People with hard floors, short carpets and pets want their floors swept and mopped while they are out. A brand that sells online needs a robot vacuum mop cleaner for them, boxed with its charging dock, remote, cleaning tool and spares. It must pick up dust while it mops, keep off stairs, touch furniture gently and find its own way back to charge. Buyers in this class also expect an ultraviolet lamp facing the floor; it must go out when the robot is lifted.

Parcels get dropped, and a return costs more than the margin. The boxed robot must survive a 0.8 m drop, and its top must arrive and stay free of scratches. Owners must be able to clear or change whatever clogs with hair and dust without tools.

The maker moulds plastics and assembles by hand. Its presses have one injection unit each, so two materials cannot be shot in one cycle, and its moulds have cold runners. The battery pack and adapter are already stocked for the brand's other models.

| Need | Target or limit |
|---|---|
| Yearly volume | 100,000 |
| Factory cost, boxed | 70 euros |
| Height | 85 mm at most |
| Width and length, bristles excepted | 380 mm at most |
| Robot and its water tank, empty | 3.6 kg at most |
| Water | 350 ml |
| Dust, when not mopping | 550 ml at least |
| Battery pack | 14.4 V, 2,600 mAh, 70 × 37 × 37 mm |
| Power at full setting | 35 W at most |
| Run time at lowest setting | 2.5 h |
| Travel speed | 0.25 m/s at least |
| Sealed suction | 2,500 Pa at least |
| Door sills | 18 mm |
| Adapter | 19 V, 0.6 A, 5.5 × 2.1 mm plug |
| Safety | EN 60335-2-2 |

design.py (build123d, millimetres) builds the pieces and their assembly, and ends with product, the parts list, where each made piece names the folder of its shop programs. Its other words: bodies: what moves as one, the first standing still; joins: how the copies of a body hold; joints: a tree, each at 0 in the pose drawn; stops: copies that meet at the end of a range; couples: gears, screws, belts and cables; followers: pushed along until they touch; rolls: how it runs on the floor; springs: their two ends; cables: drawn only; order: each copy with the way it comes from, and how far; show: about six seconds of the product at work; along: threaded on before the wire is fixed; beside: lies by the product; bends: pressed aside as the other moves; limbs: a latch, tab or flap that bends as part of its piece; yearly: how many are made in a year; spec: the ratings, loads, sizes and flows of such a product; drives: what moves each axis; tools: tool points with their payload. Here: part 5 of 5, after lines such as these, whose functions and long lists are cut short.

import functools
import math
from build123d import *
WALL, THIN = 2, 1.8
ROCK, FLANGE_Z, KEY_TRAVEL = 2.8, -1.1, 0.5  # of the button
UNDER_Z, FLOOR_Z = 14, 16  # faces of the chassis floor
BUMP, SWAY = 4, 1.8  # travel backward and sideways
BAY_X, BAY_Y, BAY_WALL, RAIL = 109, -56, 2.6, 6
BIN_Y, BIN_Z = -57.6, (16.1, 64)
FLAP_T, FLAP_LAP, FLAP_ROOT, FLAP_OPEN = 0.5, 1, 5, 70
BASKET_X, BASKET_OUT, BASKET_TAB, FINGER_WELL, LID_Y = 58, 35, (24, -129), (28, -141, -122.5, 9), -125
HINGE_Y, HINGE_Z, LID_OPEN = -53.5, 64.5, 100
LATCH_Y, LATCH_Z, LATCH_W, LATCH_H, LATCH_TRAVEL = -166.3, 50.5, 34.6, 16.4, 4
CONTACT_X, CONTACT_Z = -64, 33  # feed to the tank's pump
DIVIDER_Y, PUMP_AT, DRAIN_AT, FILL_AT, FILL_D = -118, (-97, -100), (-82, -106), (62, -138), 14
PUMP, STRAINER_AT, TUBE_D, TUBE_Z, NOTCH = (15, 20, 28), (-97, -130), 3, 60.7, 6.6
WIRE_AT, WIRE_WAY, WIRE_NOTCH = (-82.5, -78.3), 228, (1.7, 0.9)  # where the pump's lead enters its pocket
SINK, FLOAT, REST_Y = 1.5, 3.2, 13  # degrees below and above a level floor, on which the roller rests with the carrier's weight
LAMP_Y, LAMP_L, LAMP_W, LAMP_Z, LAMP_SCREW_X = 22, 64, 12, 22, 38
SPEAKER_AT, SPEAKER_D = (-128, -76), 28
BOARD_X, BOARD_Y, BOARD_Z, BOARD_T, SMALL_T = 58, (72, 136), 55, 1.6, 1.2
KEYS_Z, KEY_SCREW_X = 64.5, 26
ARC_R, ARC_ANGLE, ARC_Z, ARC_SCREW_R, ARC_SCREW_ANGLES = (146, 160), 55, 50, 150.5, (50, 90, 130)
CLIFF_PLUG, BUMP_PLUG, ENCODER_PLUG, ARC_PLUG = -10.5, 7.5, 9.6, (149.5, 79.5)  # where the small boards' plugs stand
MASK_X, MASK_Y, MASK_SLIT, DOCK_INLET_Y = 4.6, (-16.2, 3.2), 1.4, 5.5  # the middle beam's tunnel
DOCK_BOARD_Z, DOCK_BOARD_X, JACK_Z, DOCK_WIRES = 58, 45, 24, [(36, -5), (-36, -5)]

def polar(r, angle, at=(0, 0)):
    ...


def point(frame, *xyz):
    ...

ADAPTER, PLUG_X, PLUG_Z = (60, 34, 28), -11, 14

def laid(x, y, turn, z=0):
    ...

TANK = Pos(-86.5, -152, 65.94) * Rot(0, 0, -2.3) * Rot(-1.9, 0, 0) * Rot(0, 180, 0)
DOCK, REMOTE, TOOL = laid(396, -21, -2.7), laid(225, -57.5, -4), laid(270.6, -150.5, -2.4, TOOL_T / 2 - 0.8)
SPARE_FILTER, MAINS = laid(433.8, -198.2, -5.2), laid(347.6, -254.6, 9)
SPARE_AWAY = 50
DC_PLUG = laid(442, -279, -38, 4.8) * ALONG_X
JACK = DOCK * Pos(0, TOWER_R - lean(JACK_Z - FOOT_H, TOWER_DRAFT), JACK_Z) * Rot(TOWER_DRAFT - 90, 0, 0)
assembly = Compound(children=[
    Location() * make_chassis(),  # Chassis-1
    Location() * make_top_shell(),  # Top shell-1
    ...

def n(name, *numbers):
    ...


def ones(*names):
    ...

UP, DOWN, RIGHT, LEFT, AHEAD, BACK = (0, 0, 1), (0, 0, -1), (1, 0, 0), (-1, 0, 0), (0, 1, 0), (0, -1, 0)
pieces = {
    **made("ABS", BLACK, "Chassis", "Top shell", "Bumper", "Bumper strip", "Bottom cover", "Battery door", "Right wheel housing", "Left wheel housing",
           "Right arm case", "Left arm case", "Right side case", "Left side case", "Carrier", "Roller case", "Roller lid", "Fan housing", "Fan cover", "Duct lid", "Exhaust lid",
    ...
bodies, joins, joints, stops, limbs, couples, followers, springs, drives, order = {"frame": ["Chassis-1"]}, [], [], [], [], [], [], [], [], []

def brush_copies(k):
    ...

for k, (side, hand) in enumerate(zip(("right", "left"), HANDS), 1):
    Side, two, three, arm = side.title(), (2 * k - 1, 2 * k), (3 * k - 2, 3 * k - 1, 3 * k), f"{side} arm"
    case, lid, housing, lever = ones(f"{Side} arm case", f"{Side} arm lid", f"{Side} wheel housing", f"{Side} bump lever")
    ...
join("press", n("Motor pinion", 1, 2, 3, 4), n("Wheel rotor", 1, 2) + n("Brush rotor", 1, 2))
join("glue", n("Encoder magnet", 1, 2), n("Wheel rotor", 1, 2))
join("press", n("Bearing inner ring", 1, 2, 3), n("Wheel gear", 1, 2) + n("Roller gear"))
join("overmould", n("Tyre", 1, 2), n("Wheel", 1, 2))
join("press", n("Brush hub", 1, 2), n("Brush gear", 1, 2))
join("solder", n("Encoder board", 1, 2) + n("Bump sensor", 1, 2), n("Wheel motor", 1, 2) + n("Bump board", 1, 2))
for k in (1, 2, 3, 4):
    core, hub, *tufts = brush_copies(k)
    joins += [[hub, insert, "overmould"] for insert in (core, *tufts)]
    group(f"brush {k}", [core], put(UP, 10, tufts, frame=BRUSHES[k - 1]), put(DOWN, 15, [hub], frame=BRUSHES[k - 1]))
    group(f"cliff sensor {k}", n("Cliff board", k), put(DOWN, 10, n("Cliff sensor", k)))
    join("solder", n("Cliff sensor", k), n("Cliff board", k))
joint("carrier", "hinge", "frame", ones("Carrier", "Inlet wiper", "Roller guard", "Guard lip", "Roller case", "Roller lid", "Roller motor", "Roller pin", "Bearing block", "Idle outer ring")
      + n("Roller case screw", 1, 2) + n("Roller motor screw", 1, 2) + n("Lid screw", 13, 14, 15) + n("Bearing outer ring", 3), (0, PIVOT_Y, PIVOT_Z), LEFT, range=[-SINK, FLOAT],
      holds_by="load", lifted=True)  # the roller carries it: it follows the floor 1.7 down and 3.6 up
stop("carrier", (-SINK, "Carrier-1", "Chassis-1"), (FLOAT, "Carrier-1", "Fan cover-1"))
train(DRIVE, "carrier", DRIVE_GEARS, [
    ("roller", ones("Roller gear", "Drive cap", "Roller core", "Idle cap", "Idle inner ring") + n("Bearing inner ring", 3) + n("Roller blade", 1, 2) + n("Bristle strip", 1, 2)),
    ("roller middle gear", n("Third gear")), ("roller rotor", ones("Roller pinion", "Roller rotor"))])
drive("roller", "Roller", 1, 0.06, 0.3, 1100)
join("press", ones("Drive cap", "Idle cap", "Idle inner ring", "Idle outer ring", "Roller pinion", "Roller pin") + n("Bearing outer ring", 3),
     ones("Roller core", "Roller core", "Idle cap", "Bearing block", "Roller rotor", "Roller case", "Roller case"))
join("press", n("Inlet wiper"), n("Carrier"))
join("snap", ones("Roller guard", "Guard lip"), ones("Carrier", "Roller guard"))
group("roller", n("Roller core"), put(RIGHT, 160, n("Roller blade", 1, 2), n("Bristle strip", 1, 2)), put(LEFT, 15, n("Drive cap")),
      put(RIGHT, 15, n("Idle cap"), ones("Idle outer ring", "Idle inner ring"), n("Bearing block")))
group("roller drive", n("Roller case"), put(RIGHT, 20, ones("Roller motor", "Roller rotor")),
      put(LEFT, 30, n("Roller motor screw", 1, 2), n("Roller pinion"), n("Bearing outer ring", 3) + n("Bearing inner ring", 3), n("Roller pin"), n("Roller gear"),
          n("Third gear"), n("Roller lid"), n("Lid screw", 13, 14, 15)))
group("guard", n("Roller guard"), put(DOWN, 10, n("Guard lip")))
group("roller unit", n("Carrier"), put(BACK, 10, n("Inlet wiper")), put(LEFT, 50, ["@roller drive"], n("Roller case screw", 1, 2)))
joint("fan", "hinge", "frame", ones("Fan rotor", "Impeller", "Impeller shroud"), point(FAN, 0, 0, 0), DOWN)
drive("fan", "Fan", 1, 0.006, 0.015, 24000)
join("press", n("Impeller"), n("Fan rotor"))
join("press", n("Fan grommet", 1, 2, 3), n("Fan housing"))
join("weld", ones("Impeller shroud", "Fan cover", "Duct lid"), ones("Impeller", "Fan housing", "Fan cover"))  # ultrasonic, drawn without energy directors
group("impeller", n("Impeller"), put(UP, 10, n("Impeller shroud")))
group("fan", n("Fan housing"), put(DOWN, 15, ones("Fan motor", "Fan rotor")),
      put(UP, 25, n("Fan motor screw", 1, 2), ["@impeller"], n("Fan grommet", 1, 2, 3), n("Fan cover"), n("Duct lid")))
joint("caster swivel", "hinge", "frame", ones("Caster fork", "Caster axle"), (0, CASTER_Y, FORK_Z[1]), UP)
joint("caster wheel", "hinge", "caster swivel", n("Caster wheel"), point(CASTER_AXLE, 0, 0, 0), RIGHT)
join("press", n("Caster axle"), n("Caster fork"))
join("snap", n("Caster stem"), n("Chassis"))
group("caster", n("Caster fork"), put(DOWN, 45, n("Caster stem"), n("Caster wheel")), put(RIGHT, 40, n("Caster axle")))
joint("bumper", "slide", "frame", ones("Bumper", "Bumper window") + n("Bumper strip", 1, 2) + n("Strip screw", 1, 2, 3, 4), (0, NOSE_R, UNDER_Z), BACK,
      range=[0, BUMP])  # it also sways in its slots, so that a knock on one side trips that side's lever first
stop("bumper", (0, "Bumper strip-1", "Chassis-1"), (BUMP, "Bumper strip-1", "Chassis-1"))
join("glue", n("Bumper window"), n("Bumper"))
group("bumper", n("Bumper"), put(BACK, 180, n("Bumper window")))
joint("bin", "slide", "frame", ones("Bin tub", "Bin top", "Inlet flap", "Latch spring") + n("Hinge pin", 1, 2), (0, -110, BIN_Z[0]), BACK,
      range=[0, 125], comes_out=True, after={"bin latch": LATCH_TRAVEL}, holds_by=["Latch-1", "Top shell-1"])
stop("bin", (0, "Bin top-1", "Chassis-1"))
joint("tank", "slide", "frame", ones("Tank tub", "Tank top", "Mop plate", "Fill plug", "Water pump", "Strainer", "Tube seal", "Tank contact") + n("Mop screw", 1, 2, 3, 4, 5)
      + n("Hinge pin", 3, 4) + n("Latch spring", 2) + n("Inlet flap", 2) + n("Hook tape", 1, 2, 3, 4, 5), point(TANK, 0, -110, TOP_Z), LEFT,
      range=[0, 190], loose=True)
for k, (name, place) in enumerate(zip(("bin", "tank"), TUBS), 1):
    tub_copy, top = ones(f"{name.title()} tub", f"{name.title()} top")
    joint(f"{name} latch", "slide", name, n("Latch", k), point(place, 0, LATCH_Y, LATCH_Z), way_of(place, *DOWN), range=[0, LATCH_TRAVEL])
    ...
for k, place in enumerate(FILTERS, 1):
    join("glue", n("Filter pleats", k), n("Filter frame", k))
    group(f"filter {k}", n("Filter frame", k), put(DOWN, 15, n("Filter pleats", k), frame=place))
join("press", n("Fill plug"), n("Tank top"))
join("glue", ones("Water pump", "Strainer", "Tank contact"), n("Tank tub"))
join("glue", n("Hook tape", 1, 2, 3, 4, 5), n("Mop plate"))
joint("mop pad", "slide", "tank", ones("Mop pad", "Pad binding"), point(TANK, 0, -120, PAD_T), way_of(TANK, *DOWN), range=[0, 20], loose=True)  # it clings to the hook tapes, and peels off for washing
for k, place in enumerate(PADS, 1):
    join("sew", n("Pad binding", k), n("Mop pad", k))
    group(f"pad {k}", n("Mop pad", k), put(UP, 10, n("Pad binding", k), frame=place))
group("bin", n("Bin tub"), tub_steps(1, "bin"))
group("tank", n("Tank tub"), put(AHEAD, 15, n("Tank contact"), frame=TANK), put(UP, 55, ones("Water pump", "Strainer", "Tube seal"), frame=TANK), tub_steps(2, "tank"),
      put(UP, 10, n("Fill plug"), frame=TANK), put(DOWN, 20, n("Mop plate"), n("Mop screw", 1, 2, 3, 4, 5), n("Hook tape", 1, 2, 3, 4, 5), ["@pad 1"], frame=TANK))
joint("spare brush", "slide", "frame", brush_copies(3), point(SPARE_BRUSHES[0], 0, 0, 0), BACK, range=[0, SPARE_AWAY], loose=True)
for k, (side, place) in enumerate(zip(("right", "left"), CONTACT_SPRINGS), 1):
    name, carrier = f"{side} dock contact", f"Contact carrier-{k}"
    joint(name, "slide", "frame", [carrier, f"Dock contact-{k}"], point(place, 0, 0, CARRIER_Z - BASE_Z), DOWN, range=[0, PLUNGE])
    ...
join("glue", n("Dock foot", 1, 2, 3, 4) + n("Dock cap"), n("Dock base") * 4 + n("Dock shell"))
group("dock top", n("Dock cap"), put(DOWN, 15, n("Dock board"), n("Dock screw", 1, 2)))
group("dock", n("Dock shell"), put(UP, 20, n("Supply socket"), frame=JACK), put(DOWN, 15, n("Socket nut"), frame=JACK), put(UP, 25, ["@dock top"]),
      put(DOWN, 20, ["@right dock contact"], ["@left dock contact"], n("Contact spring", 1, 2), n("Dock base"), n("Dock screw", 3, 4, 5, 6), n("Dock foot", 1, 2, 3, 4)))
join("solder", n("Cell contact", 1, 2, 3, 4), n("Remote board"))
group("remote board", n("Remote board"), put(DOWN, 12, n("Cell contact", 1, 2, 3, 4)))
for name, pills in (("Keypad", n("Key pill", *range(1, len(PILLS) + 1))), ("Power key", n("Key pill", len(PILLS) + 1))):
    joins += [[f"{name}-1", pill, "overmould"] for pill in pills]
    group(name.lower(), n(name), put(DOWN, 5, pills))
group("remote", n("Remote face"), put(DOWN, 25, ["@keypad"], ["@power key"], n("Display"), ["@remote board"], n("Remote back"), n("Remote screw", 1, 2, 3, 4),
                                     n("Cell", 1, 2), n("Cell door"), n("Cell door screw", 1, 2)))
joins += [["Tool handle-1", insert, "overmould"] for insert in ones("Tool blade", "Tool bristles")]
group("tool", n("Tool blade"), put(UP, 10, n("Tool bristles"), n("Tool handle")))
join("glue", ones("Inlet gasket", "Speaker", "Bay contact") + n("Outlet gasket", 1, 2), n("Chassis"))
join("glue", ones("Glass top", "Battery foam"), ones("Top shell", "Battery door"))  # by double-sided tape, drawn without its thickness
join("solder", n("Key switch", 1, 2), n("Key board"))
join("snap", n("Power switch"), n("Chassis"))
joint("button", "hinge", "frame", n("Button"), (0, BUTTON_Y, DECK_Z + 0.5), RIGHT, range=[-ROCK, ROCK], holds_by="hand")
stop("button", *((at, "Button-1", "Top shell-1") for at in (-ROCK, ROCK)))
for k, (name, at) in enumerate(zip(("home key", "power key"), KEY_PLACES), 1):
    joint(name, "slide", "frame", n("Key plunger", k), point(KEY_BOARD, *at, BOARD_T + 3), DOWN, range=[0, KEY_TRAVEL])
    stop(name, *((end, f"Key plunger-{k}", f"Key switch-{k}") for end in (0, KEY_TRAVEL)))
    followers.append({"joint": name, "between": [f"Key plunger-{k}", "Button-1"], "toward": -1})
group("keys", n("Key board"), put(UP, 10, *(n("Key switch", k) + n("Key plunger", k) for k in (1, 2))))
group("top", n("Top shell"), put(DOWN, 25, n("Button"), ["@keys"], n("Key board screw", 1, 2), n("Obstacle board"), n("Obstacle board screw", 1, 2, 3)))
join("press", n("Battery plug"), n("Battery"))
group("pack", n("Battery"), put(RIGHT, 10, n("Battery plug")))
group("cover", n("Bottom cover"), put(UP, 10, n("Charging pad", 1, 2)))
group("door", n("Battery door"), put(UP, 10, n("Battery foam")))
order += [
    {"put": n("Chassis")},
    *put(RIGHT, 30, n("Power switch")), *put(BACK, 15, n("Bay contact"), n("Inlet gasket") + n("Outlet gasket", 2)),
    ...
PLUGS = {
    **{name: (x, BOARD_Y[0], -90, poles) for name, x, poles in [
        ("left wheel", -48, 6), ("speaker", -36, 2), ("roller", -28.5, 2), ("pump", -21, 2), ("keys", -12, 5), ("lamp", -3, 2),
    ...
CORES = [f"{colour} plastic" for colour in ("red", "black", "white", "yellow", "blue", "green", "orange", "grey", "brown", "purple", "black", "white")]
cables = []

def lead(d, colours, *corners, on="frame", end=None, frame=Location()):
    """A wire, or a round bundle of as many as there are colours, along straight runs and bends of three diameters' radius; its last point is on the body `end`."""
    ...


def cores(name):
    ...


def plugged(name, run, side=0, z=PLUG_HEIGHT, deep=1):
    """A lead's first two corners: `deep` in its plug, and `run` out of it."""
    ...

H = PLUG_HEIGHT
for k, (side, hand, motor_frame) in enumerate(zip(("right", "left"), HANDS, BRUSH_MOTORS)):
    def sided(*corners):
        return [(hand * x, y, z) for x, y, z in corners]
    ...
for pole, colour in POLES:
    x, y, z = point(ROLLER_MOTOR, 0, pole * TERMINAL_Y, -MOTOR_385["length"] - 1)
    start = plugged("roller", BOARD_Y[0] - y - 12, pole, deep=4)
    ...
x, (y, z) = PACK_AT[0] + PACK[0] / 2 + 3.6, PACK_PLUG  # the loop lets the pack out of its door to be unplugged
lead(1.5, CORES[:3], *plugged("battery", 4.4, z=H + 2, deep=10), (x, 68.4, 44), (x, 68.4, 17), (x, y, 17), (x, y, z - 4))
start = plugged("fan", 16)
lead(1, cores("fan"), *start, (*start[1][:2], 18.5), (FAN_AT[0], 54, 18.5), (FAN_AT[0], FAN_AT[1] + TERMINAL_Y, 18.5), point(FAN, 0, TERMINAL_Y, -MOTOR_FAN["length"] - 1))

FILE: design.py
lead(1, cores("lamp"), *plugged("lamp", BOARD_Y[0] - LAMP_Y), (PLUGS["lamp"][0], LAMP_Y, LAMP_Z + 1.5))
# The top shell's two leads are 180 and 200 long, so that they are plugged with the shell standing on edge beside the board; then they lie in loops.
start = plugged("keys", 106)
lead(0.7, cores("keys"), *start, (*start[1][:2], KEYS_Z + 3.2), (PLUGS["keys"][0], 36, KEYS_Z + 3.2))
start, (x, y), z = plugged("obstacle", 5), polar(*ARC_PLUG), H + 8
lead(0.7, cores("obstacle"), *start, (*start[1][:2], z), (start[1][0], 133, z), (-55, 133, z), (-55, 125, z), (x, 125, z), (x, y, z), (x, y, ARC_Z))
lead(0.9, cores("pump"), *plugged("pump", 95), (CONTACT_X, BAY_Y + 4.1, H), (CONTACT_X, BAY_Y + 4.1, CONTACT_Z + 3))
lead(0.9, cores("speaker"), *plugged("speaker", 36), (-72, -22, H + 2), (-98, -52, H + 2), (*SPEAKER_AT, 48), (*SPEAKER_AT, FLOOR_Z + 6))
lead(1.2, CORES[:2], point(DOCK.inverse() * JACK, 0, 0, -13), (0, DOCK_INLET_Y, JACK_Z - 1), (0, DOCK_INLET_Y, DOCK_BOARD_Z), frame=DOCK)

# The tank: the pump's lead, its suction tube and its drip tube
(x, y), nozzle, loop = PUMP_AT, BIN_Z[0] + WALL + PUMP[2] + 4, TUBE_Z
(turn, rise, past), z = (polar(reach, WIRE_WAY, WIRE_AT) for reach in (-13, -6, 8)), BIN_Z[1] - WIRE_NOTCH[1] / 2
lead(0.8, cores("pump"), (CONTACT_X, BIN_Y - 5.3, CONTACT_Z), (CONTACT_X, turn[1], CONTACT_Z), (*turn, CONTACT_Z), (*rise, CONTACT_Z), (*rise, z), (*past, z),
     (x + 5, y + 5, z), (x + 5, y + 5, nozzle - 4), on="tank", frame=TANK)
lead(TUBE_D, "clear", (x, y - 5, nozzle), (x, y - 5, loop), (*STRAINER_AT, loop), (*STRAINER_AT, BIN_Z[0] + WALL + 8), on="tank", frame=TANK)
lead(TUBE_D, "clear", (x, y + 5, nozzle), (x, y + 5, loop), (*DRAIN_AT, loop), (*DRAIN_AT, BIN_Z[0] - 2), on="tank", frame=TANK)

# The adapter's cord, 1600 long, hanked in figures of eight and tied round the middle
HANK, CORD_D = laid(457, -272, -16), 2.4
hank = [point(HANK, -(44 - k % 3) * math.cos(a), (10.5 - k // 8 % 3 * 2) * math.sin(2 * a) + 2.4 * (k // 8 % 3 - 1), 1.3 + 0.17 * k + (1 + math.sin(a)))
        for k, a in ((k, k * math.pi / 4) for k in range(1, 57))]
cord = [point(MAINS, ADAPTER[0] / 2 + run, -10, z) for run, z in ((14, PLUG_Z), (22, PLUG_Z - 2))] + hank + [point(DC_PLUG, 0, 0, z) for z in (-14, 0)]
cables.append({"d": CORD_D, "finish": "black rubber", "through": [["frame", [round(v, 1) for v in at]] for at in cord]})
tie = [point(HANK, 0.5 * k - 2, 6 * math.cos(k * math.pi / 2), 7.6 + 6.8 * math.sin(k * math.pi / 2)) for k in range(10)]
cables.append({"d": 1.4, "finish": "black plastic", "through": [["frame", [round(v, 1) for v in at]] for at in tie]})

product = {
    "name": "Robot vacuum and mop",
    "yearly": 100000,
    "pieces": pieces, "bodies": bodies, "joins": joins, "joints": joints, "stops": stops, "limbs": limbs, "couples": couples, "followers": followers,
    "springs": springs, "drives": drives, "cables": cables, "order": order,
    "bends": [["Leaf spring-1", "Bumper-1"], ["Inlet wiper-1", "Chassis-1"]],
    "tools": [{"on": "Bin tub-1", "at": [0, -120, 40], "payload_kg": 0.35}],  # a full tank's water, carried in the bay
    "rolls": {"along": list(AHEAD), "wheels": [["right wheel", "Tyre-1"], ["left wheel", "Tyre-2"], ["caster wheel", "Caster wheel-1"]]},
    "beside": ones("Dock shell", "Remote back", "Tool handle", "Tool blade", "Tool bristles", "Adapter", "Supply plug") + n("Mains pin", 1, 2)
    + n("Filter frame", 3) + n("Filter pleats", 3) + brush_copies(3) + brush_copies(4) + n("Mop pad", 2) + n("Pad binding", 2),
    "show": [
        {"move": {"button": ROCK}, "seconds": 0.15},
        {"move": {"button": 0}, "seconds": 0.15},
        {"move": {"roll": 400, "right brush": -1440, "left brush": 1440, "roller": 2880, "fan": 7200}, "seconds": 3, "steady": True},
        {"move": {"bumper": BUMP, "carrier": FLOAT}, "seconds": 0.5},
        {"move": {"roll": 300, "caster swivel": 180, "bumper": 0, "carrier": 0, "right brush": -1800, "left brush": 1800, "roller": 3600, "fan": 9000}, "seconds": 1, "steady": True},
        {"move": {"tank": 190, "spare brush": SPARE_AWAY, "bin latch": LATCH_TRAVEL}, "seconds": 0.6},
        {"move": {"bin": 125}, "seconds": 0.8},
        {"move": {"bin lid": LID_OPEN}, "seconds": 0.7},
        {"move": {"bin basket": BASKET_OUT}, "seconds": 0.6},
    ],
    "spec": {
        "grams": 3200,  # estimated: 2900 for the robot and 300 for its tank
        "volts": 14.4, "watts": 35, "run_hours": 2.5,  # the hours at low suction, 15 W
        "flows": [{"of": "air", "in": [0, -50, 29.5], "out": [0, -130, 35], "open": {"bin flap": FLAP_OPEN}, "bore": 8},  # from the roller's hood into the bin
                  {"of": "air", "in": [31, -66, 59.5], "out": [131, -98, 42], "bore": 3}],  # from behind the filter through the fan to the grille
    },
}
